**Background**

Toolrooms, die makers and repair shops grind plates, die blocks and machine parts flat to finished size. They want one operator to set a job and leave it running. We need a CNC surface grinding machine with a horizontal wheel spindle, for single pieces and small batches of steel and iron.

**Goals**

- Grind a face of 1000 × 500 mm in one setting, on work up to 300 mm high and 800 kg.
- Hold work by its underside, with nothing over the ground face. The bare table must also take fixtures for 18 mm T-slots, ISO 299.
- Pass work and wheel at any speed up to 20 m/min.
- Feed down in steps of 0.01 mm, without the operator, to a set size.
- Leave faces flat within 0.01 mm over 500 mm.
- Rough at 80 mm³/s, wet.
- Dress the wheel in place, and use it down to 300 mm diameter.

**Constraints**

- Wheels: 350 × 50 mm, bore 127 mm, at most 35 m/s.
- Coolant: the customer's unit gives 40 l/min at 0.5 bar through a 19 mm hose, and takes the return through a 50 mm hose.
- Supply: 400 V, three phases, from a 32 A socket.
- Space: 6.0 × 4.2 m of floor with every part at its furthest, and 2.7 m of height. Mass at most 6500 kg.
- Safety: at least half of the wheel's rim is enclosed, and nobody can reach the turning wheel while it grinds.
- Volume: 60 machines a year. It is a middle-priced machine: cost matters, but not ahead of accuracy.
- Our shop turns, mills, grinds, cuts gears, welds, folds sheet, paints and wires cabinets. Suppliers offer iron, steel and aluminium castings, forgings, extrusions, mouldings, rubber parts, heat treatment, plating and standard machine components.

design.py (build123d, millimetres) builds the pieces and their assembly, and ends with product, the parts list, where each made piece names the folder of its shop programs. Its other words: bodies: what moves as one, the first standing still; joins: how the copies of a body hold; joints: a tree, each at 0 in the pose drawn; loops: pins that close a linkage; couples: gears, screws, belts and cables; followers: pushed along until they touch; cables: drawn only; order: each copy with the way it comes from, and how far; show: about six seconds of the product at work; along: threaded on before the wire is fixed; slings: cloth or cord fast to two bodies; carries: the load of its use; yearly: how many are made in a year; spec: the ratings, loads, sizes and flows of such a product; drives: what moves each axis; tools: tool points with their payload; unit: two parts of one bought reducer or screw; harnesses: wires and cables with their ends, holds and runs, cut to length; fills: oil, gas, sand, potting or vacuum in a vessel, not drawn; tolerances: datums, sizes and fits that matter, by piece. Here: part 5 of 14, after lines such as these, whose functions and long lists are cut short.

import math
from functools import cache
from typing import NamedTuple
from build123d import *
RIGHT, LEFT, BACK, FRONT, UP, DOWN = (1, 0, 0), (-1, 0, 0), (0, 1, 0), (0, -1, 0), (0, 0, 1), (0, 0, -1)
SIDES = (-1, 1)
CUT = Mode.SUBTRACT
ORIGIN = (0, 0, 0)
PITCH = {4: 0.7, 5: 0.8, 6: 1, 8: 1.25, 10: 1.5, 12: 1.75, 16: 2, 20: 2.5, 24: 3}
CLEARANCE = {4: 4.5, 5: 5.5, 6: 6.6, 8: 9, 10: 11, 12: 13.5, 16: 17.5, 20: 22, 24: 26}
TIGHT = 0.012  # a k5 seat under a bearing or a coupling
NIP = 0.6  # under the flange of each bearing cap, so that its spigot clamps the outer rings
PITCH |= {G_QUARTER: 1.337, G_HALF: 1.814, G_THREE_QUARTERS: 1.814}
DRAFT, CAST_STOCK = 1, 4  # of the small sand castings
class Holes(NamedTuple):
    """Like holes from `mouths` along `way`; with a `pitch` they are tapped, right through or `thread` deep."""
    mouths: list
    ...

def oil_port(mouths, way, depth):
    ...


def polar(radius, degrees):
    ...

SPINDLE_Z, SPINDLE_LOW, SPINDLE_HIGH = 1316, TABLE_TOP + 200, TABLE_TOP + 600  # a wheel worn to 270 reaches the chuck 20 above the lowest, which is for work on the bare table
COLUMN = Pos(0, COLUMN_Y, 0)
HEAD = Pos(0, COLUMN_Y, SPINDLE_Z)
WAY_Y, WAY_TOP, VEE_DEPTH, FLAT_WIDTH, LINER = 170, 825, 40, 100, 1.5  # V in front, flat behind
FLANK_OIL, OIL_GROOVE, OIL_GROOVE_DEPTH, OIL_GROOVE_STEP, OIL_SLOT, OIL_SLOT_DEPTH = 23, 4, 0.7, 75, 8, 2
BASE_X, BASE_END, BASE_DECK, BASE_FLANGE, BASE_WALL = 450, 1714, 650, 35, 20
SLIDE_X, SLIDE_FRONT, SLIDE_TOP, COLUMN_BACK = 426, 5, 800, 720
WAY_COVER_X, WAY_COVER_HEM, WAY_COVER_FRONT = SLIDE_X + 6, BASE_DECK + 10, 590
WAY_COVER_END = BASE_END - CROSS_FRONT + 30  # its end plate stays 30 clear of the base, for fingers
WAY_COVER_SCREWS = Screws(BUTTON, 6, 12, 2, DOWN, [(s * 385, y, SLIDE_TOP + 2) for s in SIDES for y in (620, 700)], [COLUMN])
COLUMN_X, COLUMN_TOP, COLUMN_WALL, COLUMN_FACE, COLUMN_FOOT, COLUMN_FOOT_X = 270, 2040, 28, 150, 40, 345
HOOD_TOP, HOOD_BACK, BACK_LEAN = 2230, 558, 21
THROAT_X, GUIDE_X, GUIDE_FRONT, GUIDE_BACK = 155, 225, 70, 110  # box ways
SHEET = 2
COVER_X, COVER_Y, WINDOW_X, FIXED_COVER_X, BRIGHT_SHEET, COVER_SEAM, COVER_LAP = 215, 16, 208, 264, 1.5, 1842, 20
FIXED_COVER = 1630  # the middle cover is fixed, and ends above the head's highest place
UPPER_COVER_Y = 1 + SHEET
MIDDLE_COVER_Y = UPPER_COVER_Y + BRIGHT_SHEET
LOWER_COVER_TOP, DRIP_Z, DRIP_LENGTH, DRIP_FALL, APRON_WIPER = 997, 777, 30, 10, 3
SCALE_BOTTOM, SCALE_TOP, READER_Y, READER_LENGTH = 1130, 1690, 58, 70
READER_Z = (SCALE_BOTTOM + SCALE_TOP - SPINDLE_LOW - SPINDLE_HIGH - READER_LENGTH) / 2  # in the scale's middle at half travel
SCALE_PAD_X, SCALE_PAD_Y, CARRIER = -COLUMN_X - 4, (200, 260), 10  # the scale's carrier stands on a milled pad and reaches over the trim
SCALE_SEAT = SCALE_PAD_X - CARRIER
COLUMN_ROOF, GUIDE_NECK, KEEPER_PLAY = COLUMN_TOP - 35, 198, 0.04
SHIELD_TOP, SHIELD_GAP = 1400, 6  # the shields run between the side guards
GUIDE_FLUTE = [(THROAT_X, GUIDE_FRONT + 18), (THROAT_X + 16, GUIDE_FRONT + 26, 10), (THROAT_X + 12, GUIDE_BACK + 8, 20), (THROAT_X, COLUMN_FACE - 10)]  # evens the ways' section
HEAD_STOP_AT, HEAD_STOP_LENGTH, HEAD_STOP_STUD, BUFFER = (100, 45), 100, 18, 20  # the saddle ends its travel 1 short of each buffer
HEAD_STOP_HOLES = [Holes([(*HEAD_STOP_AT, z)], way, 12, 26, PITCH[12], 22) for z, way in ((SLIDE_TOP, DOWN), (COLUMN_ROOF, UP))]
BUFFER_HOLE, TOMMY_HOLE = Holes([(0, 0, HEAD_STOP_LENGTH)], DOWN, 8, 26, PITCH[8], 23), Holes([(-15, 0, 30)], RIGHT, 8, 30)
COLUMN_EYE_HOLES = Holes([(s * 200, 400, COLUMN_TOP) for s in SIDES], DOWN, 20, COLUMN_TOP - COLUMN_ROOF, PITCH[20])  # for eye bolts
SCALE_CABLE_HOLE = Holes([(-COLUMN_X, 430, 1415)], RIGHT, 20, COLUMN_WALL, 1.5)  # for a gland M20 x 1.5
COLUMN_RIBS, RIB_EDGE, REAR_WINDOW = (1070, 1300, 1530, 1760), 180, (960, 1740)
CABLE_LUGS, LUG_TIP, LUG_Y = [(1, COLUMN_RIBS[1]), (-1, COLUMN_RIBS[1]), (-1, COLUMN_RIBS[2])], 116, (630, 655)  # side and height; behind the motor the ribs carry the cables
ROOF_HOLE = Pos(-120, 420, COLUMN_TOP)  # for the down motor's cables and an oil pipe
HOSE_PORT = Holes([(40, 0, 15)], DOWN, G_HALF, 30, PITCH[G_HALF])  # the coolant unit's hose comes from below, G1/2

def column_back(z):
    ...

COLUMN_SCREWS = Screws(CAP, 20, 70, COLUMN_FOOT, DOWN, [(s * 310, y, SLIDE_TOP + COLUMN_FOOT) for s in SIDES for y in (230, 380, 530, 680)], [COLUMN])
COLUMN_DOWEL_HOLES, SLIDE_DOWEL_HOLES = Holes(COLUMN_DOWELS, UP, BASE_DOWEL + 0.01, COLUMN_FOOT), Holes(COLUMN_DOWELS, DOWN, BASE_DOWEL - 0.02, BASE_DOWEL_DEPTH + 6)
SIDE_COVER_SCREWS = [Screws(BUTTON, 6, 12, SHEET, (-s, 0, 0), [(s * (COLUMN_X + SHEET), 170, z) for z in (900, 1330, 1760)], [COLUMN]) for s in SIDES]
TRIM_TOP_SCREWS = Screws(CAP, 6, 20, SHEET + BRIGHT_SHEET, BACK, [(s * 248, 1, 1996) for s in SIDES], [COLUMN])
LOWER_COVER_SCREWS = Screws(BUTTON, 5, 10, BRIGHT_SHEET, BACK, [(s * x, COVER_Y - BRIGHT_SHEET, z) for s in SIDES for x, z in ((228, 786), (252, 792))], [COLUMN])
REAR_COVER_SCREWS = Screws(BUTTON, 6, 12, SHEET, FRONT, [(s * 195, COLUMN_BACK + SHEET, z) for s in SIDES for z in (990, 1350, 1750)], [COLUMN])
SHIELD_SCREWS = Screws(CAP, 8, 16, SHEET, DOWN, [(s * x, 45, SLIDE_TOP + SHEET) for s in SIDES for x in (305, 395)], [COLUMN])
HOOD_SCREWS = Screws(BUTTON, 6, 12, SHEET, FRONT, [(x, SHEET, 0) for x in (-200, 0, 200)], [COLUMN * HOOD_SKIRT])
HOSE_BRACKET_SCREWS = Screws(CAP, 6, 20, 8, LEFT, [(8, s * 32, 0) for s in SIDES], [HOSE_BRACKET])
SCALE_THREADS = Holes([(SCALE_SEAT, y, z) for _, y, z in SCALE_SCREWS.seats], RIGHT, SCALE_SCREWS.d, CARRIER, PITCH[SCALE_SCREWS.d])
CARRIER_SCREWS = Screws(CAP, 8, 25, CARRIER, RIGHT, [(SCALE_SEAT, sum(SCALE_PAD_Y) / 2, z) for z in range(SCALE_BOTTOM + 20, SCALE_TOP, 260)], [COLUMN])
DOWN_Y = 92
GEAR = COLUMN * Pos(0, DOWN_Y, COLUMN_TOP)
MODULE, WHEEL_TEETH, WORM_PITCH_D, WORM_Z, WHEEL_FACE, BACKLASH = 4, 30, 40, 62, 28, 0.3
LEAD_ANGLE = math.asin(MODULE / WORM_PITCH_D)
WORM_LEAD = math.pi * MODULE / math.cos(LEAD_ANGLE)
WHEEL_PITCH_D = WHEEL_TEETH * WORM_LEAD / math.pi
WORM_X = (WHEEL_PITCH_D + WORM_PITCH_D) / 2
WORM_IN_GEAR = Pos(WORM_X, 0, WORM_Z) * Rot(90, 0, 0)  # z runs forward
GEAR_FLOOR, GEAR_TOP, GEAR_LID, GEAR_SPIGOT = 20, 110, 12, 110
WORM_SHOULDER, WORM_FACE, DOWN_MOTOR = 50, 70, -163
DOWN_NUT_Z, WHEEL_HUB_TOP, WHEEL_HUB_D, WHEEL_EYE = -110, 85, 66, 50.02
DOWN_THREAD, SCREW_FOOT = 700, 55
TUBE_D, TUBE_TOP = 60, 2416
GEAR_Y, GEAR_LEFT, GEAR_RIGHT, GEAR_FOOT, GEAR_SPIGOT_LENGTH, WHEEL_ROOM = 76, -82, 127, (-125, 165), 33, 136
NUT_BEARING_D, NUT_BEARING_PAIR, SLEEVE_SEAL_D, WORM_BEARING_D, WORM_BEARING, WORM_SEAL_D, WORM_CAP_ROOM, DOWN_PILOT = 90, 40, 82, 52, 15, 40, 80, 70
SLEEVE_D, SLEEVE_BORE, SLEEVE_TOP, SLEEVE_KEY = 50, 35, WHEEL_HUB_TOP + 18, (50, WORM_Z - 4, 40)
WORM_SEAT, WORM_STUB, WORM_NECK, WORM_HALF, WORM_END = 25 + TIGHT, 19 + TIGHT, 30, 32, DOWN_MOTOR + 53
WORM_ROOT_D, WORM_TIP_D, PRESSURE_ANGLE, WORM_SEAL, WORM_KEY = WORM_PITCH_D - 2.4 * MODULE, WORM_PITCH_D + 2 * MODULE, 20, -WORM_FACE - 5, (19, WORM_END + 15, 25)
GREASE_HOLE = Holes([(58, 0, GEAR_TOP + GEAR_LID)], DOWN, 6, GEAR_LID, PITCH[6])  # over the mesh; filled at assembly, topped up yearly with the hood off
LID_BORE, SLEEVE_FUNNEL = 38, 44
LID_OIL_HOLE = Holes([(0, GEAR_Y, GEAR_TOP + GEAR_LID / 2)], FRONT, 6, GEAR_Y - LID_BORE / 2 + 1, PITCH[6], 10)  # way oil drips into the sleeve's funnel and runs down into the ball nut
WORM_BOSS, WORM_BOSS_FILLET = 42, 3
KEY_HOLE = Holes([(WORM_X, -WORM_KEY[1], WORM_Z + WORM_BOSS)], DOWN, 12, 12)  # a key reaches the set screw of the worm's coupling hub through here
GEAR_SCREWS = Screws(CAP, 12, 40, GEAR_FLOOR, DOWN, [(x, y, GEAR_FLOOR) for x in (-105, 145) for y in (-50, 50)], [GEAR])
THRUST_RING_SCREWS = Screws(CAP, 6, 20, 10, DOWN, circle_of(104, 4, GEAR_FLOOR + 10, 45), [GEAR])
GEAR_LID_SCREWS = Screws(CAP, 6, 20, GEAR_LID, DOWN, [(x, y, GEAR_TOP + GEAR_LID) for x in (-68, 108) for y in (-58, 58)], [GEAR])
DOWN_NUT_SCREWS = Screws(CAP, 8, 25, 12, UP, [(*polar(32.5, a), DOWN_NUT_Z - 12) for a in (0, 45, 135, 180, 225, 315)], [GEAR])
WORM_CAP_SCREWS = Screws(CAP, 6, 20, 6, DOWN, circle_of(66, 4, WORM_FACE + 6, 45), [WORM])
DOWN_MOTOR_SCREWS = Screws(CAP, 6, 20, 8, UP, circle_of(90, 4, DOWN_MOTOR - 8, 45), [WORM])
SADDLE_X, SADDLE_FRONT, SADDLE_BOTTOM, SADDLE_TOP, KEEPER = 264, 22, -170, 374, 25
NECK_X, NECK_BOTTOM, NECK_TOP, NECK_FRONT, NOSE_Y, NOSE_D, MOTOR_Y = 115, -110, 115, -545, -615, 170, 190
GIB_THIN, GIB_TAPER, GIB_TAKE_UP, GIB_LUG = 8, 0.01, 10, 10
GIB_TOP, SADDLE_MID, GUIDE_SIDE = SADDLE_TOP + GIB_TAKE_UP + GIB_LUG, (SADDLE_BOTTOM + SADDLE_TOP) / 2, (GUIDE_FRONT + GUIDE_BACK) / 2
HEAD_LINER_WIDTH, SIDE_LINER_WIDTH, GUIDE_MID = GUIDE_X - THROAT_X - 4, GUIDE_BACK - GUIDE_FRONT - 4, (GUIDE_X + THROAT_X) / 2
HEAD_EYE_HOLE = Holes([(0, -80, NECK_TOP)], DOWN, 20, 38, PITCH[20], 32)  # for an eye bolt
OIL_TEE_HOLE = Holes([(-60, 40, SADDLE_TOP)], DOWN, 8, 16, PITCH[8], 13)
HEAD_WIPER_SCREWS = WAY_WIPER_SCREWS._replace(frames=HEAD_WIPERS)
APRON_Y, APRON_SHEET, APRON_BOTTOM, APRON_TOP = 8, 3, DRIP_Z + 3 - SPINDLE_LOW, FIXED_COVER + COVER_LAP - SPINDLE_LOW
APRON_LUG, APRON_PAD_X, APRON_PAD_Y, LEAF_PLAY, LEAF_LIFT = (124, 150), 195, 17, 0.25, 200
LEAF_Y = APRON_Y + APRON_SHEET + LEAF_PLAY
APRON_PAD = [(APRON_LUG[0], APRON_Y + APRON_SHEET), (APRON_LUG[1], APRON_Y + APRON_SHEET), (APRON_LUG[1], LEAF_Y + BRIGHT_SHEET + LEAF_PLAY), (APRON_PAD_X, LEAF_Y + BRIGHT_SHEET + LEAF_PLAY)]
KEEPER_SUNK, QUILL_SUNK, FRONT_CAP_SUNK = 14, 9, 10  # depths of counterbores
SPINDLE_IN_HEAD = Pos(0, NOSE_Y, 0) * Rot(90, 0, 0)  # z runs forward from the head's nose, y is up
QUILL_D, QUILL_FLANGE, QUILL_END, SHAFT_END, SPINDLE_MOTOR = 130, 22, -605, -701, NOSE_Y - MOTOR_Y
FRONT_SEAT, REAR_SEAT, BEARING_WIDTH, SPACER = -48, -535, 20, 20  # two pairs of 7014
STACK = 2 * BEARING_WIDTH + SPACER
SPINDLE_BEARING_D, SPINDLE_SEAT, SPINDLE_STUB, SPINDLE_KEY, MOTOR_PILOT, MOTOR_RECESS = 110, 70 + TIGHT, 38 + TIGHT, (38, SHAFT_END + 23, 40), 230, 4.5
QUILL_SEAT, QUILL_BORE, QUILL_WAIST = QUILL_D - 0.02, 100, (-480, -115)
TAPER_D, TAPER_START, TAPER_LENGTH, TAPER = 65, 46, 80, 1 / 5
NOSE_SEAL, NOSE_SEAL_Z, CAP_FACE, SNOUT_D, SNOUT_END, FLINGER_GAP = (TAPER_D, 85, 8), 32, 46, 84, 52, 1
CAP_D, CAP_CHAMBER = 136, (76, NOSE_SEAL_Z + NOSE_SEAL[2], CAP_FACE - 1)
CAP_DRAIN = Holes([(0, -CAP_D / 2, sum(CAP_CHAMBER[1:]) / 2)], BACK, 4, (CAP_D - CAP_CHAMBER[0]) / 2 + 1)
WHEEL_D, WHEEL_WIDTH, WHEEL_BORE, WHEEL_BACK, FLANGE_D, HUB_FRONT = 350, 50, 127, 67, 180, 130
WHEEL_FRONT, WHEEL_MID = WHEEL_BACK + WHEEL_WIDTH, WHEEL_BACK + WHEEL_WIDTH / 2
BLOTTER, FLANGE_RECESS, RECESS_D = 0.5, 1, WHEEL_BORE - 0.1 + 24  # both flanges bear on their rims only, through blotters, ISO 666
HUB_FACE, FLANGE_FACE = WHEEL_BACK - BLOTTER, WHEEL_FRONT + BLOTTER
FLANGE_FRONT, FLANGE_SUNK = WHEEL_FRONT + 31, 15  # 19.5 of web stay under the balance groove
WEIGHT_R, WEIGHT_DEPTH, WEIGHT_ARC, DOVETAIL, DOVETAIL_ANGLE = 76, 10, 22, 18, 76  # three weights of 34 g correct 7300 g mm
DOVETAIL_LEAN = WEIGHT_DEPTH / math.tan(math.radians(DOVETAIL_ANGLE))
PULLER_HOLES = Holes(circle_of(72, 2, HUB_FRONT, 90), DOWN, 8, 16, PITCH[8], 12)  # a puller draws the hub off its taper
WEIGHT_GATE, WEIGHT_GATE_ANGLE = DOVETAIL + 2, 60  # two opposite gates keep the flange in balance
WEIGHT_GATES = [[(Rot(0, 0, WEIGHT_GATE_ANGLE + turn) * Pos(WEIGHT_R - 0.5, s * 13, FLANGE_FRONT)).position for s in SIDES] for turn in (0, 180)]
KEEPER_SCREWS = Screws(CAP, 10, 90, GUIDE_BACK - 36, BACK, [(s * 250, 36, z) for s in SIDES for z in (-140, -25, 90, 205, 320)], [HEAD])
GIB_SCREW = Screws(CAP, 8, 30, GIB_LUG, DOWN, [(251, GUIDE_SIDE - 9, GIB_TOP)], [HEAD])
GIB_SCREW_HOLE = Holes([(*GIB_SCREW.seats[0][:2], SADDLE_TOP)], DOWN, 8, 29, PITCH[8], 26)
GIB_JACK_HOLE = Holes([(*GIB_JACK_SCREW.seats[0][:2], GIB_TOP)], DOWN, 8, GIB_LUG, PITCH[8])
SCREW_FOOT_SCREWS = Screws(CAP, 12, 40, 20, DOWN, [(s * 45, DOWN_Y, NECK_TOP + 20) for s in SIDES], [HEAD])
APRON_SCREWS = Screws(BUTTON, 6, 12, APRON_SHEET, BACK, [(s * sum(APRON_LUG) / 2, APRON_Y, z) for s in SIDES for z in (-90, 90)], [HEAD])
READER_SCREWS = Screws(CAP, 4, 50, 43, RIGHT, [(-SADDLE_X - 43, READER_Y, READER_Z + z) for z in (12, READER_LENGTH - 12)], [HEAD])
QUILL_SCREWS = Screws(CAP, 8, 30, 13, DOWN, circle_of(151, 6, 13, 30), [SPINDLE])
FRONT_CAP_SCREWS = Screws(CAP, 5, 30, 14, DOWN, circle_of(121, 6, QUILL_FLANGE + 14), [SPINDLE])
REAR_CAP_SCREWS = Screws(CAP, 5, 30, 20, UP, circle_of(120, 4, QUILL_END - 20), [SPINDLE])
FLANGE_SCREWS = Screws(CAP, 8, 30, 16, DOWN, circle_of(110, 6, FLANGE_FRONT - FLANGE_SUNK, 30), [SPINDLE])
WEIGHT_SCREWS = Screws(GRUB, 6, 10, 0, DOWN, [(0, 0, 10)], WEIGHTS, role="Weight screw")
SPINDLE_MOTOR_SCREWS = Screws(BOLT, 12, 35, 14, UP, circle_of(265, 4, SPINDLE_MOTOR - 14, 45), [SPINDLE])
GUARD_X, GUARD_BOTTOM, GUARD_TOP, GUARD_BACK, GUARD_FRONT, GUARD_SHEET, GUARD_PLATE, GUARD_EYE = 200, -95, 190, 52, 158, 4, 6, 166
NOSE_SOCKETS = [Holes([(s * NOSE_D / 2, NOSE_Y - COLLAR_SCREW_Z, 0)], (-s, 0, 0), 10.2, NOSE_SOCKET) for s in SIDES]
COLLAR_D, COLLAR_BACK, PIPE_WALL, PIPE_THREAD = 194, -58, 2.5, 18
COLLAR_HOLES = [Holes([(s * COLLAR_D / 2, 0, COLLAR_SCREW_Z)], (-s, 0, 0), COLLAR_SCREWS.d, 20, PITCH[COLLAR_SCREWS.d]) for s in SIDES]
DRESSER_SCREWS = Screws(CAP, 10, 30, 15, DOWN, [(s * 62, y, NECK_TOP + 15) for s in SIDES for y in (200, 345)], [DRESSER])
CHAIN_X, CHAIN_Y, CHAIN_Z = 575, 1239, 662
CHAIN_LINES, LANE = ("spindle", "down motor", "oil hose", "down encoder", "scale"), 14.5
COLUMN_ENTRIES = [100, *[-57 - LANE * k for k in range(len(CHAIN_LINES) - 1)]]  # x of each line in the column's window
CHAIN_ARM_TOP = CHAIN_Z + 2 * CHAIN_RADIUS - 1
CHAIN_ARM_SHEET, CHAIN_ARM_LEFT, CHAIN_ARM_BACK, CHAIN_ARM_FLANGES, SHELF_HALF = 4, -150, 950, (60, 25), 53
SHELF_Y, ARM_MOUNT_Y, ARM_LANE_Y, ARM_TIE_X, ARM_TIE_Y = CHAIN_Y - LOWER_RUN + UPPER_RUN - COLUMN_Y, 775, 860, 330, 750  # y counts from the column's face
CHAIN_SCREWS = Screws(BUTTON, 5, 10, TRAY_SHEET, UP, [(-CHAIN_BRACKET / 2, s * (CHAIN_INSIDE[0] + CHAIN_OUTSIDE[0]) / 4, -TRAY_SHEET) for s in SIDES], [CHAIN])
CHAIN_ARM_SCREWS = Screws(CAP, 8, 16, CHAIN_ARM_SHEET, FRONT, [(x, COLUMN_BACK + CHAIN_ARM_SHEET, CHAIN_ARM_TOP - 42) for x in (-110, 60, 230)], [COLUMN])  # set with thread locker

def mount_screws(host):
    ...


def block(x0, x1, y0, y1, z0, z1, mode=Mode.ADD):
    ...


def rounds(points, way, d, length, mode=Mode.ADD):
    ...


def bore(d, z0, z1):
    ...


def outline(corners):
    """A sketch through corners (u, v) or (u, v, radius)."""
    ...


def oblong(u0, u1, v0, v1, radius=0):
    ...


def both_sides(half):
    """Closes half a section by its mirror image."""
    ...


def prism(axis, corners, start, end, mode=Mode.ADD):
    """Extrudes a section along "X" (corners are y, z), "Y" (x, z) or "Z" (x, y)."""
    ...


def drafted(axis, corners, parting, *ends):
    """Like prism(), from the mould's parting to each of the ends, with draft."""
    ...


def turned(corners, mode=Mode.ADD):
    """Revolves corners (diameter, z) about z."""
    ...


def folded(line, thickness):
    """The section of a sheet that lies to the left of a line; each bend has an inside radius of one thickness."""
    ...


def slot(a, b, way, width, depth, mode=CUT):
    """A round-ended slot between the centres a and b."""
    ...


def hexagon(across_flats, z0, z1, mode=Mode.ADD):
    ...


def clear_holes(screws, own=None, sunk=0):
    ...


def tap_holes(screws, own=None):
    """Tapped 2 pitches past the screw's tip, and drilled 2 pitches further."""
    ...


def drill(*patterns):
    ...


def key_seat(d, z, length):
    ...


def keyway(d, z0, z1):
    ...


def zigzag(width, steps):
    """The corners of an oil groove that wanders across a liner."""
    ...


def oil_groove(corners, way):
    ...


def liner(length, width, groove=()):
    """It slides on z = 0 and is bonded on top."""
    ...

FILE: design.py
def make_way_cover():
    with BuildPart() as cover:
        prism("Y", folded(both_sides([(WAY_COVER_X, WAY_COVER_HEM), (WAY_COVER_X, SLIDE_TOP + SHEET)]), SHEET), WAY_COVER_FRONT, WAY_COVER_END)
        block(-350, 350, WAY_COVER_FRONT, COLUMN_BACK + 4, SLIDE_TOP, SLIDE_TOP + SHEET, CUT)
        clear_holes(WAY_COVER_SCREWS)
    return cover.part


def make_way_cover_end():
    with BuildPart() as end:
        prism("Y", both_sides([(WAY_COVER_X, WAY_COVER_HEM), (WAY_COVER_X, SLIDE_TOP + SHEET, 2 * SHEET)]), WAY_COVER_END, WAY_COVER_END + SHEET)
    return end.part


# ======== Column

def column_casting():
    knee = HOOD_TOP - (COLUMN_BACK - HOOD_BACK) / math.tan(math.radians(BACK_LEAN))
    foot, roof, inner = SLIDE_TOP + COLUMN_FOOT, COLUMN_ROOF, COLUMN_X - COLUMN_WALL
    with BuildPart() as column:
        prism("X", [(COLUMN_FACE, SLIDE_TOP), (COLUMN_BACK, SLIDE_TOP), (COLUMN_BACK, knee), (column_back(COLUMN_TOP), COLUMN_TOP), (COVER_Y, COLUMN_TOP),
                    (COVER_Y, roof), (COLUMN_FACE, roof)], -COLUMN_X, COLUMN_X)
        prism("Z", oblong(-COLUMN_FOOT_X, COLUMN_FOOT_X, COLUMN_FACE + 45, COLUMN_BACK, 15), SLIDE_TOP, foot)
        prism("X", [(COLUMN_FACE + COLUMN_WALL, foot, 12), (COLUMN_BACK - COLUMN_WALL, foot, 12), (COLUMN_BACK - COLUMN_WALL, knee - 6), (column_back(roof) - 30, roof, 12),
                    (COLUMN_FACE + COLUMN_WALL, roof)], -inner, inner, CUT)
        for s in SIDES:
            prism("Z", [(s * x, y) for x, y in ((THROAT_X, GUIDE_FRONT), (GUIDE_X, GUIDE_FRONT), (GUIDE_X, GUIDE_BACK - KEEPER_PLAY), (GUIDE_NECK, GUIDE_BACK - KEEPER_PLAY),
                                                (GUIDE_NECK, COLUMN_FACE), (THROAT_X, COLUMN_FACE))], SLIDE_TOP, roof)
            prism("Z", [(s * x, *rest) for x, *rest in GUIDE_FLUTE], SLIDE_TOP, roof, CUT)
            prism("Y", [(s * COLUMN_X, foot), (s * (COLUMN_X + 10), foot), (s * COLUMN_X, foot + 10)], COLUMN_FACE + 45, COLUMN_BACK)  # blend at the foot
            block(s * (COVER_X + 12), s * (COLUMN_X - 4), MIDDLE_COVER_Y, 50, roof - 25, COLUMN_TOP)  # boss for the trim and the upper cover
            with Locations(*[(0, 0, z) for z in COLUMN_RIBS]):
                block(s * RIB_EDGE, s * inner, COLUMN_FACE + COLUMN_WALL, COLUMN_BACK - COLUMN_WALL, -10, 10)
        for s, z in CABLE_LUGS:
            block(s * LUG_TIP, s * RIB_EDGE, *LUG_Y, z - 10, z + 10)
        block(SCALE_PAD_X, -COLUMN_X, *SCALE_PAD_Y, SCALE_BOTTOM, SCALE_TOP)
        block(-THROAT_X, THROAT_X, COLUMN_FACE, COLUMN_FACE + COLUMN_WALL, 920, 1760, CUT)  # the head reaches through here
        prism("Y", oblong(-170, 170, *REAR_WINDOW, 50), COLUMN_BACK - COLUMN_WALL, COLUMN_BACK, CUT)
        prism("Z", oblong(-170, 170, 240, 630, 50), SLIDE_TOP, foot, CUT)
        rounds([(0, DOWN_Y, COLUMN_TOP), ROOF_HOLE.position], DOWN, 80, COLUMN_TOP - roof, CUT)
    return column.part


COLUMN_TAPPED = (*SIDE_COVER_SCREWS, TRIM_TOP_SCREWS, REAR_COVER_SCREWS, HOOD_SCREWS, HOSE_BRACKET_SCREWS, GEAR_SCREWS, CARRIER_SCREWS, CHAIN_ARM_SCREWS, mount_screws("Column-1"))


def make_column():
    with BuildPart() as column:
        add(column_casting())
        rounds([(0, DOWN_Y, COLUMN_ROOF)], UP, GEAR_SPIGOT, COLUMN_TOP - COLUMN_ROOF, CUT)
        drill(COLUMN_EYE_HOLES, HEAD_STOP_HOLES[1], SCALE_CABLE_HOLE, COLUMN_DOWEL_HOLES)
        clear_holes(COLUMN_SCREWS)
        for screws in COLUMN_TAPPED:
            tap_holes(screws, COLUMN)
    return column.part


def make_head_stop():
    with BuildPart() as post:
        turned([(0, -HEAD_STOP_STUD), (10, -HEAD_STOP_STUD), (12, 1 - HEAD_STOP_STUD), (12, -4), (9.5, -4), (9.5, 0), (28, 0), (28, HEAD_STOP_LENGTH), (0, HEAD_STOP_LENGTH)])
        drill(BUFFER_HOLE, TOMMY_HOLE)
    return post.part


def column_trim(side):
    section = folded([(WINDOW_X, 1), (COLUMN_X + SHEET, 1), (COLUMN_X + SHEET, COLUMN_FACE + 40)], SHEET)
    prism("Z", [(side * x, y, r) for x, y, r in section], SLIDE_TOP + 2, COLUMN_TOP)
    clear_holes(SIDE_COVER_SCREWS[side > 0])
    clear_holes(TRIM_TOP_SCREWS)


def make_left_trim():
    with BuildPart() as trim:
        column_trim(-1)
        slot((-COLUMN_X, READER_Y, SPINDLE_LOW + READER_Z), (-COLUMN_X, READER_Y, SPINDLE_HIGH + READER_Z + READER_LENGTH), LEFT, 14, SHEET)  # for the scale's reader
    return trim.part


def make_right_trim():
    with BuildPart() as trim:
        column_trim(1)
    return trim.part


def make_scale_carrier():
    with BuildPart() as carrier:
        prism("X", oblong(8, SCALE_PAD_Y[1], SCALE_BOTTOM, SCALE_TOP, 5), SCALE_SEAT, SCALE_PAD_X)
        prism("X", oblong(42, SCALE_PAD_Y[0] - 10, SPINDLE_LOW + READER_Z - 10, SPINDLE_HIGH + READER_Z + READER_LENGTH + 10, 6), SCALE_SEAT, SCALE_PAD_X, CUT)  # the reader runs here
        drill(SCALE_THREADS)
        clear_holes(CARRIER_SCREWS)
    return carrier.part


HOOD_LINE = [(SHEET, COLUMN_TOP), (SHEET, HOOD_TOP - SHEET), (column_back(HOOD_TOP - SHEET), HOOD_TOP - SHEET)]  # its inside


def make_hood():
    with BuildPart() as hood:
        prism("X", folded([*HOOD_LINE, (column_back(COLUMN_TOP - 40), COLUMN_TOP - 40)], SHEET), -COLUMN_X - SHEET, COLUMN_X + SHEET)
        rounds([(0, DOWN_Y, HOOD_TOP)], DOWN, TUBE_D + 1, SHEET, CUT)
        clear_holes(HOOD_SCREWS, COLUMN)
    return hood.part


def make_hood_side():
    with BuildPart() as side:
        prism("X", [HOOD_LINE[0], (*HOOD_LINE[1], SHEET), (*HOOD_LINE[2], SHEET), (column_back(COLUMN_TOP), COLUMN_TOP)], -SHEET / 2, SHEET / 2)
    return side.part


def make_upper_cover():
    with BuildPart() as cover:
        block(-FIXED_COVER_X, FIXED_COVER_X, UPPER_COVER_Y, MIDDLE_COVER_Y, COVER_SEAM, COLUMN_TOP)
        clear_holes(TRIM_TOP_SCREWS)
    return cover.part


def make_middle_cover():
    with BuildPart() as cover:
        block(-FIXED_COVER_X, FIXED_COVER_X, MIDDLE_COVER_Y, MIDDLE_COVER_Y + BRIGHT_SHEET, FIXED_COVER, COVER_SEAM + COVER_LAP)
    return cover.part


def make_lower_cover():
    run_out, fall = polar(DRIP_LENGTH, DRIP_FALL)
    with BuildPart() as cover:
        prism("X", folded([(COVER_Y - run_out, DRIP_Z - fall), (COVER_Y, DRIP_Z), (COVER_Y, LOWER_COVER_TOP)], BRIGHT_SHEET), -FIXED_COVER_X, FIXED_COVER_X)
        clear_holes(LOWER_COVER_SCREWS)
    return cover.part


def make_apron_wiper():
    back = MIDDLE_COVER_Y + BRIGHT_SHEET
    with BuildPart() as felt:
        block(-COVER_X, COVER_X, back, back + APRON_WIPER, FIXED_COVER + 2, FIXED_COVER + 12)
    return felt.part


def make_rear_cover():
    with BuildPart() as cover:
        prism("Y", oblong(-210, 210, CHAIN_ARM_TOP + 2, 1770, 10), COLUMN_BACK, COLUMN_BACK + SHEET)
        with Locations(*[(s * 80, COLUMN_BACK, 1080 + 30 * k) for s in SIDES for k in range(16)]):  # air for the spindle motor
            slot((-60, 0, 0), (60, 0, 0), BACK, 8, SHEET)
        for entries in (COLUMN_ENTRIES[:1], COLUMN_ENTRIES[1:]):  # it comes off without touching the cables
            prism("Y", oblong(min(entries) - 12, max(entries) + 12, CHAIN_ARM_TOP - 10, CHAIN_ARM_TOP + 20, 8), COLUMN_BACK, COLUMN_BACK + SHEET, CUT)
        clear_holes(REAR_COVER_SCREWS)
    return cover.part


def make_chain_arm():
    """Carries the chain's moving bracket on its shelf, and the lines from there to the column's window."""
    top, under, (front, rear) = CHAIN_ARM_TOP, CHAIN_ARM_TOP - CHAIN_ARM_SHEET, CHAIN_ARM_FLANGES
    shelf, root = (CHAIN_X - SHELF_HALF, CHAIN_X + SHELF_HALF), COLUMN_BACK + 4 * CHAIN_ARM_SHEET
    with BuildPart() as arm:
        prism("X", folded([(CHAIN_ARM_BACK, top - rear), (CHAIN_ARM_BACK, top), (COLUMN_BACK, top), (COLUMN_BACK, top - front)], CHAIN_ARM_SHEET), CHAIN_ARM_LEFT, shelf[1])
        block(shelf[0] - 20, shelf[1], COLUMN_BACK, root, top - front, top, CUT)
        prism("Z", [(shelf[0], root), (shelf[0], SHELF_Y, 8), (shelf[1], SHELF_Y, 8), (shelf[1], root)], under, top)
        rounds([(CHAIN_X + y, SHELF_Y - x, top) for x, y, _ in CHAIN_SCREWS.seats], DOWN, CLEARANCE[CHAIN_SCREWS.d], CHAIN_ARM_SHEET, CUT)
        for k in range(len(CHAIN_LINES) + 1):  # slots for ties, between the lines
            y = ARM_LANE_Y + LANE * (k - 0.5)
            slot((ARM_TIE_X - 3, y, top), (ARM_TIE_X + 3, y, top), DOWN, CHAIN_ARM_SHEET, CHAIN_ARM_SHEET)
        for x in sorted({entry + s * LANE / 2 for entry in COLUMN_ENTRIES for s in SIDES}):
            slot((x, ARM_TIE_Y - 3, top), (x, ARM_TIE_Y + 3, top), DOWN, CHAIN_ARM_SHEET, CHAIN_ARM_SHEET)
        clear_holes(CHAIN_ARM_SCREWS)
        tap_holes(mount_screws("Chain arm-1"), COLUMN)
    return arm.part


def make_hose_bracket():
    with BuildPart() as bracket:
        prism("Z", [(0, -42), (8, -42), (8, -20, 6), (60, -20, 6), (60, 20, 6), (8, 20, 6), (8, 42), (0, 42)], -15, 15)
        drill(HOSE_PORT)
        clear_holes(HOSE_BRACKET_SCREWS)
    return bracket.part


def make_right_shield():
    with BuildPart() as shield:
        prism("X", folded([(45, SHIELD_TOP), (20, SHIELD_TOP), (20, SLIDE_TOP), (65, SLIDE_TOP)], SHEET), COLUMN_X + 4, BASE_X - SHIELD_GAP)
        clear_holes(SHIELD_SCREWS)
    return shield.part


def make_left_shield():
    with BuildPart() as shield:
        add(mirror(make_right_shield(), Plane.YZ, mode=Mode.PRIVATE))
        block(SCALE_SEAT - 30, -COLUMN_X, 0, 70, SCALE_BOTTOM - 5, SHIELD_TOP, CUT)  # room for the scale
    return shield.part


# ======== Down feed

def gear_housing_casting():
    """Parted through the wheel's axis; without its core."""
    (left, right), foot, top = GEAR_FOOT, GEAR_FLOOR + 3, GEAR_TOP + CAST_STOCK
    with BuildPart() as casting:
        drafted("Y", [(left, -CAST_STOCK, 3), (right, -CAST_STOCK, 3), (right, foot, 4), (GEAR_RIGHT, foot, 5), (GEAR_RIGHT, top, 3), (GEAR_LEFT, top, 3), (GEAR_LEFT, foot, 5),
                      (left, foot, 4)], 0, -GEAR_Y, GEAR_Y)
        drafted("Y", oblong(WORM_X - WORM_BOSS, WORM_X + WORM_BOSS, WORM_Z - WORM_BOSS, WORM_Z + WORM_BOSS, 10), GEAR_Y, 3 - DOWN_MOTOR)
        rear_wall = casting.faces().filter_by(Plane.XZ).sort_by(Axis.Y)[1]
        fillet(rear_wall.inner_wires()[0].edges(), WORM_BOSS_FILLET)
        turned([(0, 0), (GEAR_SPIGOT + 20, 0), (GEAR_SPIGOT + 20, 1 - CAST_STOCK), (GEAR_SPIGOT + 6, -CAST_STOCK - 1, 4), (GEAR_SPIGOT + 6, -GEAR_SPIGOT_LENGTH - 2), (0, -GEAR_SPIGOT_LENGTH - 6)])
    return casting.part


def make_gear_housing():
    with BuildPart() as housing:
        add(gear_housing_casting())
        turned([(0, GEAR_TOP), (500, GEAR_TOP), (500, 0), (GEAR_SPIGOT - 0.04, 0), (GEAR_SPIGOT - 0.04, -GEAR_SPIGOT_LENGTH), (0, -GEAR_SPIGOT_LENGTH)], Mode.INTERSECT)
        with Locations(WORM_IN_GEAR):
            bore(WORM_BEARING_D, -WORM_SHOULDER - WORM_BEARING, GEAR_Y)  # two bearings 7205
            bore(WORM_CAP_ROOM, WORM_FACE, GEAR_Y)
            bore(WORM_SEAL_D, DOWN_MOTOR, 0)
            bore(DOWN_PILOT, DOWN_MOTOR, WORM_SEAL)  # servo 80 input
            bore(2 * DOWN_PILOT, DOWN_MOTOR - CAST_STOCK, DOWN_MOTOR)
        bore(WHEEL_ROOM, GEAR_FLOOR, GEAR_TOP)
        bore(NUT_BEARING_D, GEAR_FLOOR - NUT_BEARING_PAIR, GEAR_FLOOR)  # two bearings 7210
        bore(SLEEVE_SEAL_D, -GEAR_SPIGOT_LENGTH, 0)
        drill(KEY_HOLE)
        clear_holes(GEAR_SCREWS, sunk=CAST_STOCK)
        for screws in (THRUST_RING_SCREWS, GEAR_LID_SCREWS, WORM_CAP_SCREWS, DOWN_MOTOR_SCREWS):
            tap_holes(screws, GEAR)
    return housing.part


def make_nut_sleeve():
    shoulder, seat = GEAR_FLOOR - NUT_BEARING_PAIR, SLEEVE_D + TIGHT
    with BuildPart() as sleeve:
        turned([(50, DOWN_NUT_Z), (80, DOWN_NUT_Z), (80, -62), (60, -50), (60, shoulder), (seat, shoulder), (seat, GEAR_FLOOR), (SLEEVE_D, GEAR_FLOOR + 1), (SLEEVE_D, SLEEVE_TOP - 1),
                (SLEEVE_D - 2, SLEEVE_TOP), (SLEEVE_FUNNEL, SLEEVE_TOP), (SLEEVE_BORE, SLEEVE_TOP - 4), (SLEEVE_BORE, DOWN_NUT_Z + 42), (50, DOWN_NUT_Z + 42)])  # nut housing 32
        key_seat(*SLEEVE_KEY)
        tap_holes(DOWN_NUT_SCREWS)
    return sleeve.part


def make_thrust_ring():
    spigot, top = NUT_BEARING_D - 0.2, GEAR_FLOOR + THRUST_RING_SCREWS.grip
    with BuildPart() as ring:
        turned([(78, GEAR_FLOOR), (spigot, GEAR_FLOOR), (spigot, GEAR_FLOOR + NIP), (118, GEAR_FLOOR + NIP), (118, top), (78, top)])
        clear_holes(THRUST_RING_SCREWS)
    return ring.part


def involute_teeth():
    """The worm wheel's section, with a tooth on +x."""
    pitch_r = WHEEL_PITCH_D / 2
    pressure = math.atan(math.tan(math.radians(PRESSURE_ANGLE)) / math.cos(LEAD_ANGLE))
    base_r, root_r, tip_r = pitch_r * math.cos(pressure), pitch_r - 1.25 * MODULE, pitch_r + MODULE

    def half_angle(r):
        roll = math.acos(min(base_r / r, 1))
        return math.degrees((WORM_LEAD / 2 - BACKLASH) / WHEEL_PITCH_D + math.tan(pressure) - pressure - math.tan(roll) + roll) + 0.15 * (r < base_r)  # the hob leaves the root a little fuller

    radii = [base_r + (tip_r - base_r) * k / 4 for k in range(5)]
    step = 360 / WHEEL_TEETH
    with BuildSketch() as section:
        with BuildLine():
            for k in range(WHEEL_TEETH):
                rising, falling = ([polar(r, k * step + s * half_angle(r)) for r in (root_r, *radii)] for s in SIDES)
                for flank in (rising, falling):
                    Line(*flank[:2])
                    Spline(*flank[1:])
                ThreePointArc(rising[-1], polar(tip_r, k * step), falling[-1])
                Line(falling[0], polar(root_r, (k + 1) * step - half_angle(root_r)))
        make_face()
    return section.face()


def make_worm_wheel():
    twist = math.degrees(2 * WHEEL_FACE * math.tan(LEAD_ANGLE) / WHEEL_PITCH_D)
    centre = (0, 0, WORM_Z - WHEEL_FACE / 2)
    section = Pos(centre) * Rot(0, 0, -twist / 2) * involute_teeth()
    with BuildPart() as wheel:
        add(Solid.extrude_linear_with_rotation(section, centre, (0, 0, WHEEL_FACE), twist))
        rounds([(0, 0, GEAR_FLOOR)], UP, WHEEL_HUB_D, WHEEL_HUB_TOP - GEAR_FLOOR)
        bore(WHEEL_EYE, GEAR_FLOOR, WHEEL_HUB_TOP)
        keyway(SLEEVE_D, GEAR_FLOOR, WHEEL_HUB_TOP)
    return wheel.part


def worm_blank():
    nose = WORM_SHOULDER + WORM_BEARING
    with BuildPart() as blank:
        turned([(0, WORM_END), (WORM_STUB - 1, WORM_END), (WORM_STUB, WORM_END + 0.5), (WORM_STUB, WORM_SEAL - 2), (WORM_SEAT - 2, WORM_SEAL - 2), (WORM_SEAT, WORM_SEAL),
                (WORM_SEAT, -WORM_SHOULDER), (WORM_NECK, -WORM_SHOULDER), (WORM_NECK, -WORM_HALF), (WORM_TIP_D, 5 - WORM_HALF), (WORM_TIP_D, WORM_HALF - 5), (WORM_NECK, WORM_HALF),
                (WORM_NECK, WORM_SHOULDER), (WORM_SEAT, WORM_SHOULDER), (WORM_SEAT, nose - 0.5), (WORM_SEAT - 1, nose), (0, nose)])
    return blank.part


def make_worm():
    """One start, right hand, lead angle 5.7 degrees: not sure to lock itself, so the motor's brake holds the head."""
    tip, root, flank, start = WORM_TIP_D / 2, WORM_ROOT_D / 2, math.tan(math.radians(PRESSURE_ANGLE)), -3.5 * WORM_LEAD
    gap = [(r, start + s * (WORM_LEAD / 4 + (r - WORM_PITCH_D / 2) * flank)) for r, s in ((root, -1), (tip + 0.5, -1), (tip + 0.5, 1), (root, 1))]
    groove = Solid.sweep((Plane.XZ * outline(gap)).face(), Wire([Edge.make_helix(WORM_LEAD, WORM_LEAD, tip, (0, 0, start))]), is_frenet=True)
    with BuildPart() as worm:
        add(worm_blank())
        for k in range(7):
            add(Pos(0, 0, k * WORM_LEAD) * groove, mode=CUT)
        key_seat(*WORM_KEY)
    return worm.part


def make_worm_cap():
    with BuildPart() as cap:
        turned([(44, WORM_SHOULDER + 15), (51.95, WORM_SHOULDER + 15), (51.95, WORM_FACE + NIP), (78, WORM_FACE + NIP), (78, WORM_FACE + 6), (0, WORM_FACE + 6), (0, WORM_FACE - 2), (44, WORM_FACE - 2)])
        clear_holes(WORM_CAP_SCREWS)
    return cap.part


def make_gear_lid():
    with BuildPart() as lid:
        prism("Z", oblong(GEAR_LEFT, GEAR_RIGHT, -GEAR_Y, GEAR_Y, 3), GEAR_TOP, GEAR_TOP + GEAR_LID)
        drill(GREASE_HOLE, LID_OIL_HOLE)
        bore(LID_BORE, GEAR_TOP, GEAR_TOP + GEAR_LID)
        clear_holes(GEAR_LID_SCREWS)
    return lid.part


TUBE_LENGTH = TUBE_TOP - 28 - COLUMN_TOP - GEAR_TOP - GEAR_LID


def make_screw_tube():
    with BuildPart() as tube:
        turned(oblong(TUBE_D - 6, TUBE_D, 0, TUBE_LENGTH))
    return tube.part


def make_tube_cap():
    with BuildPart() as cap:
        turned([(0, -3), (TUBE_D - 6.4, -3), (TUBE_D - 6.4, 0), (TUBE_D, 0), (TUBE_D, 6), (38, 16), (36, 28, 3), (0, 28)])
    return cap.part


# ======== Wheelhead and spindle

GIB_THICK = GIB_THIN + GIB_TAPER * (SADDLE_TOP - SADDLE_BOTTOM)
HEAD_GROOVE, SIDE_GROOVE = zigzag(HEAD_LINER_WIDTH, 6), zigzag(SIDE_LINER_WIDTH, 6)
HEAD_OIL_PORTS = Holes([(s * GUIDE_MID - HEAD_GROOVE[-1][1], GUIDE_FRONT - LINER, SADDLE_MID + HEAD_GROOVE[-1][0]) for s in SIDES], FRONT, 4, 35)
HEAD_OIL_HOLES = oil_port([(x, 34, SADDLE_TOP) for x, _, _ in HEAD_OIL_PORTS.mouths], DOWN, 52)
SIDE_OIL_PORT = Holes([(-GUIDE_X, GUIDE_SIDE + SIDE_GROOVE[-1][1], SADDLE_MID + SIDE_GROOVE[-1][0])], (*polar(1, 195), 0), 4, 10)  # slanted, so that the drill passes the far cheek
SIDE_OIL_HOLE = oil_port([(-GUIDE_X - 10, SIDE_OIL_PORT.mouths[0][1] - 2.5, SADDLE_TOP)], DOWN, 52)
GIB_FACE = GUIDE_X + 0.03
GIB_GROOVE = [(GIB_FACE, GUIDE_SIDE + v, SADDLE_MID + 20 + u) for u, v, _ in SIDE_GROOVE]
GIB_OIL_PORT, GIB_OIL_HOLE = Holes(GIB_GROOVE[-1:], RIGHT, 3, 8), oil_port([(GUIDE_X + 8.5, GIB_GROOVE[-1][1], GIB_TOP)], DOWN, 50)
KEEPER_HALF, KEEPER_OIL_X = 255, -36
KEEPER_GROOVES = [[(KEEPER_OIL_X + x, 0, s * (KEEPER_HALF - 20 - OIL_GROOVE_STEP * k)) for k, x in enumerate((0, -6, 6, -6))] for s in SIDES]  # whichever is on top is fed
KEEPER_OIL_PORTS = Holes([groove[0] for groove in KEEPER_GROOVES], BACK, 3, KEEPER / 2)
KEEPER_OIL_HOLES = [oil_port([(KEEPER_OIL_X, KEEPER / 2, s * KEEPER_HALF)], (0, 0, -s), 24) for s in SIDES]
HEAD_HOLES = (HEAD_EYE_HOLE, OIL_TEE_HOLE, GIB_SCREW_HOLE, HEAD_OIL_HOLES, HEAD_OIL_PORTS, SIDE_OIL_HOLE, SIDE_OIL_PORT, *NOSE_SOCKETS)

HEAD_TAPPED = (SCREW_FOOT_SCREWS, APRON_SCREWS, READER_SCREWS, QUILL_SCREWS, SPINDLE_MOTOR_SCREWS, DRESSER_SCREWS, HEAD_WIPER_SCREWS)
SCREW_FOOT_HOLES = Holes([(0, DOWN_Y, NECK_TOP + SCREW_FOOT)], DOWN, 25, SCREW_FOOT), Holes([(0, DOWN_Y - 20, NECK_TOP + SCREW_FOOT - 22)], BACK, 10, 40)


def wheelhead_casting():
    bed = GUIDE_FRONT - LINER
    with BuildPart() as head:
        block(-SADDLE_X, SADDLE_X, SADDLE_FRONT, GUIDE_BACK, SADDLE_BOTTOM, SADDLE_TOP)
        prism("Y", [(-GUIDE_X - LINER, SADDLE_BOTTOM), (GUIDE_X + GIB_THIN, SADDLE_BOTTOM), (GUIDE_X + GIB_THICK, SADDLE_TOP), (-GUIDE_X - LINER, SADDLE_TOP)], bed, GUIDE_BACK, CUT)
        block(-APRON_PAD_X, APRON_PAD_X, APRON_PAD_Y, SADDLE_FRONT, NECK_BOTTOM, NECK_TOP)
        for s in SIDES:  # pads for the apron and the sliding cover
            prism("Z", [(s * x, y) for x, y in (*APRON_PAD, (APRON_PAD_X, APRON_PAD_Y), (APRON_LUG[0], APRON_PAD_Y))], NECK_BOTTOM, NECK_TOP)
        prism("Y", oblong(-NECK_X, NECK_X, NECK_BOTTOM, NECK_TOP, 30), NECK_FRONT, MOTOR_Y - 22)
        with Locations(SPINDLE_IN_HEAD):
            rounds([ORIGIN], DOWN, NOSE_D, NECK_FRONT - NOSE_Y)
            rounds([(0, 0, SPINDLE_MOTOR)], UP, 300, 24)
            prism("Z", oblong(-88, 88, -84, 86, 25), QUILL_WAIST[0] - 5, QUILL_WAIST[1] + 5, CUT)  # cored between the two seats
            bore(QUILL_D - 10, QUILL_END, 0)
            bore(QUILL_D + 10, SPINDLE_MOTOR, QUILL_END)
        rounds([(*HEAD_STOP_AT, SLIDE_TOP + HEAD_STOP_LENGTH + BUFFER + 1 - SPINDLE_LOW)], UP, 40, 30)  # boss over the lower buffer
    return head.part


def make_wheelhead():
    with BuildPart() as head:
        add(wheelhead_casting())
        with Locations(SPINDLE_IN_HEAD):
            bore(QUILL_D, QUILL_END, 0)
            bore(MOTOR_PILOT, SPINDLE_MOTOR, SPINDLE_MOTOR + MOTOR_RECESS)  # IEC 132 B5 bell
        drill(*HEAD_HOLES)
        clear_holes(KEEPER_SCREWS, sunk=KEEPER_SUNK)
        for screws in HEAD_TAPPED:
            tap_holes(screws, HEAD)
    return head.part


def fed_liner(width, groove):
    with BuildPart() as strip:
        add(liner(SADDLE_TOP - SADDLE_BOTTOM, width, groove))
        rounds(groove[-1:], UP, OIL_GROOVE, LINER, CUT)
    return strip.part


def make_head_liner():
    return fed_liner(HEAD_LINER_WIDTH, HEAD_GROOVE)


def make_head_side_liner():
    return fed_liner(SIDE_LINER_WIDTH, SIDE_GROOVE)


def make_gib():
    """Taper 1:100: one screw draws it in and the other locks it, which takes up 0.1 of wear."""
    lug = GIB_TOP - GIB_LUG
    with BuildPart() as gib:
        prism("Y", [(GIB_FACE, SADDLE_BOTTOM), (GUIDE_X + GIB_THIN, SADDLE_BOTTOM), (GUIDE_X + GIB_THICK + GIB_TAPER * GIB_TAKE_UP, lug), (SADDLE_X - 2, lug),
                    (SADDLE_X - 2, GIB_TOP), (GIB_FACE, GIB_TOP)], GUIDE_FRONT + 1, GUIDE_BACK - 1)
        oil_groove(GIB_GROOVE, RIGHT)
        drill(GIB_JACK_HOLE, GIB_OIL_HOLE, GIB_OIL_PORT)
        clear_holes(GIB_SCREW)
    return gib.part


KEEPERS = [HEAD * Pos(s * 250, GUIDE_BACK, 90) * Rot(0, 90 - 90 * s, 0) for s in SIDES]


def make_keeper():
    with BuildPart() as keeper:
        block(-48, 14, 0, KEEPER, -KEEPER_HALF, KEEPER_HALF)
        for groove in KEEPER_GROOVES:
            oil_groove(groove, BACK)
        drill(KEEPER_OIL_PORTS, *KEEPER_OIL_HOLES)
        tap_holes(KEEPER_SCREWS, KEEPERS[1])
    return keeper.part


def make_screw_foot():
    with BuildPart() as foot:
        prism("Y", both_sides([(60, NECK_TOP), (60, NECK_TOP + 20), (28, NECK_TOP + 20, 7), (28, NECK_TOP + SCREW_FOOT)]), DOWN_Y - 20, DOWN_Y + 20)
        drill(*SCREW_FOOT_HOLES)
        clear_holes(SCREW_FOOT_SCREWS)
    return foot.part


def make_apron():
    with BuildPart() as apron:
        block(-COVER_X, COVER_X, APRON_Y, APRON_Y + APRON_SHEET, APRON_BOTTOM, APRON_TOP)
        prism("Y", oblong(-NECK_X - 2, NECK_X + 2, NECK_BOTTOM - 2, NECK_TOP + 2, 30), APRON_Y, APRON_Y + APRON_SHEET, CUT)
        clear_holes(APRON_SCREWS)
    return apron.part


def make_sliding_cover():
    half = APRON_LUG[1] + LEAF_PLAY
    with BuildPart() as cover:
        prism("Y", oblong(-COVER_X, COVER_X, APRON_BOTTOM - 1 - LEAF_LIFT, NECK_TOP + 30, 3), LEAF_Y, LEAF_Y + BRIGHT_SHEET)
        block(-half, half, LEAF_Y, LEAF_Y + BRIGHT_SHEET, NECK_BOTTOM - 1 - LEAF_LIFT, NECK_TOP, CUT)
    return cover.part


def make_cartridge():
    seat, race, (rear, front) = QUILL_SEAT, SPINDLE_BEARING_D, QUILL_WAIST
    with BuildPart() as sleeve:
        turned([(race, QUILL_FLANGE), (NOSE_D - 1, QUILL_FLANGE), (NOSE_D - 1, 0), (seat, 0), (seat, front), (seat - 2, front), (seat - 2, rear), (seat, rear), (seat, QUILL_END + 3),
                (seat - 1, QUILL_END + 3), (seat - 2, QUILL_END), (race, QUILL_END), (race, REAR_SEAT + 5), (QUILL_BORE, REAR_SEAT + 5), (QUILL_BORE, FRONT_SEAT), (race, FRONT_SEAT)])
        clear_holes(QUILL_SCREWS, sunk=QUILL_SUNK)
        tap_holes(FRONT_CAP_SCREWS)
        tap_holes(REAR_CAP_SCREWS)
    return sleeve.part


def make_spindle():
    nose, front, rear, seat = TAPER_START + TAPER_LENGTH, FRONT_SEAT + STACK + 19, REAR_SEAT - STACK - 19, SPINDLE_SEAT
    with BuildPart() as shaft:
        turned([(0, SHAFT_END), (36, SHAFT_END), (SPINDLE_STUB, SHAFT_END + 1), (SPINDLE_STUB, QUILL_END - 32), (42, QUILL_END - 30), (66, QUILL_END - 30), (66, rear), (70, rear), (70, rear + 19),
                (seat, rear + 20), (seat, REAR_SEAT), (80, REAR_SEAT), (80, FRONT_SEAT), (seat, FRONT_SEAT), (seat, front - 20), (70, front - 19), (70, front), (TAPER_D, front),
                (TAPER_D, TAPER_START), (TAPER_D - TAPER * TAPER_LENGTH, nose),  # taper 1:5
                (30, nose), (30, nose + 25), (28, nose + 26), (0, nose + 26)])
        key_seat(*SPINDLE_KEY)
    return shaft.part


def make_inner_spacer():
    with BuildPart() as spacer:
        turned(oblong(70.05, 81, 0, SPACER))
    return spacer.part


def make_outer_spacer():
    with BuildPart() as spacer:
        turned(oblong(97, 109.9, 0, SPACER))
    return spacer.part


def make_front_cap():
    ring, eye = FRONT_SEAT + STACK, TAPER_D + 0.5
    with BuildPart() as cap:
        turned([(101, ring), (109.95, ring), (109.95, QUILL_FLANGE + NIP), (CAP_D, QUILL_FLANGE + NIP), (CAP_D, CAP_FACE), (SNOUT_D, CAP_FACE), (SNOUT_D, SNOUT_END),
                (eye, SNOUT_END), (eye, NOSE_SEAL_Z), (101, NOSE_SEAL_Z)])
        bore(NOSE_SEAL[1], NOSE_SEAL_Z, NOSE_SEAL_Z + NOSE_SEAL[2])  # lip seal DIN 3760
        bore(*CAP_CHAMBER)
        drill(CAP_DRAIN)
        clear_holes(FRONT_CAP_SCREWS, sunk=FRONT_CAP_SUNK)
    return cap.part


def make_rear_cap():
    with BuildPart() as cap:
        turned([(101, QUILL_END), (QUILL_D - 1, QUILL_END), (QUILL_D - 1, QUILL_END - 20), (66.5, QUILL_END - 20), (66.5, QUILL_END - 12), (101, QUILL_END - 12)])
        clear_holes(REAR_CAP_SCREWS)
    return cap.part


def wheel_hub_blank():
    back, floor, room = CAP_FACE + FLINGER_GAP, SNOUT_END + FLINGER_GAP, SNOUT_D + FLINGER_GAP
    with BuildPart() as hub:
        turned([(TAPER_D - TAPER * (floor - TAPER_START), floor), (room, floor), (room, back), (CAP_D, back), (FLANGE_D, back + 9),
                (FLANGE_D, HUB_FACE), (WHEEL_BORE - 0.1, HUB_FACE), (WHEEL_BORE - 0.1, WHEEL_FRONT - 2),  # wheel arbor 127
                (89.95, WHEEL_FRONT - 2), (89.95, HUB_FRONT), (TAPER_D - TAPER * (HUB_FRONT - TAPER_START), HUB_FRONT)])
    return hub.part


def make_wheel_hub():
    with BuildPart() as hub:
        add(wheel_hub_blank())
        turned(oblong(WHEEL_BORE - 0.1, RECESS_D, HUB_FACE - FLANGE_RECESS, HUB_FACE), CUT)
        tap_holes(FLANGE_SCREWS)
        drill(PULLER_HOLES)
    return hub.part


FLANGE_SECTION = [(90, FLANGE_FACE + FLANGE_RECESS), (RECESS_D, FLANGE_FACE + FLANGE_RECESS), (RECESS_D, FLANGE_FACE), (FLANGE_D, FLANGE_FACE), (FLANGE_D, FLANGE_FRONT), (90, FLANGE_FRONT)]


def make_wheel_flange():
    with BuildPart() as flange:
        turned(FLANGE_SECTION)
        turned([(2 * (WEIGHT_R + u), FLANGE_FRONT + v) for u, v in both_sides([(DOVETAIL / 2, -WEIGHT_DEPTH), (DOVETAIL / 2 - DOVETAIL_LEAN, 0)])], CUT)  # for the balance weights
        for gate in WEIGHT_GATES:  # where they go in
            slot(*gate, DOWN, WEIGHT_GATE, WEIGHT_DEPTH)
        clear_holes(FLANGE_SCREWS, sunk=FLANGE_SUNK)
    return flange.part


WEIGHT_SOLE, WEIGHT_FOOT = 0.3, DOVETAIL - 0.25
WEIGHT_HEAD = WEIGHT_FOOT - 2 * DOVETAIL_LEAN * (1 - WEIGHT_SOLE / WEIGHT_DEPTH)
WEIGHT_THREAD = Holes([(0, 0, WEIGHT_DEPTH)], DOWN, WEIGHT_SCREWS.d, WEIGHT_DEPTH, PITCH[WEIGHT_SCREWS.d])


def make_balance_weight():
    """A length of the groove's ring; its screw lifts it into the dovetail."""
    with BuildPart() as weight:
        with BuildSketch(Pos(-WEIGHT_R, 0, 0) * Rot(90, -WEIGHT_ARC / 2, 0)):
            Polygon(*[(WEIGHT_R + u, v) for u, v in both_sides([(WEIGHT_FOOT / 2, WEIGHT_SOLE), (WEIGHT_HEAD / 2, WEIGHT_DEPTH)])], align=None)
        revolve(axis=Axis((-WEIGHT_R, 0, 0), UP), revolution_arc=WEIGHT_ARC)
        drill(WEIGHT_THREAD)
    return weight.part


def make_spindle_nut():
    with BuildPart() as nut:
        rounds([ORIGIN], UP, 62, 5)
        hexagon(46, 5, 20)
        bore(30, 0, 20)  # M30 x 1.5, left hand
    return nut.part


# ======== Wheel guard, coolant pipe and dresser

def guard_outline():
    return both_sides([(GUARD_X, GUARD_BOTTOM, 2), (GUARD_X, GUARD_TOP, 2 * GUARD_SHEET)])


def make_guard_back():
    with BuildPart() as back:
        prism("Z", guard_outline(), GUARD_BACK - GUARD_PLATE, GUARD_BACK)
        bore(GUARD_EYE, 0, GUARD_BACK)
        block(-35, 35, GUARD_BOTTOM, 0, 0, GUARD_BACK, CUT)
    return back.part


def make_guard_collar():
    top = GUARD_BACK - GUARD_PLATE
    with BuildPart() as collar:
        turned([(NOSE_D + 0.1, COLLAR_BACK), (COLLAR_D, COLLAR_BACK), (COLLAR_D, top), (FLANGE_D + 3, top), (NOSE_D + 0.1, top - 10)])
        drill(*COLLAR_HOLES)
    return collar.part
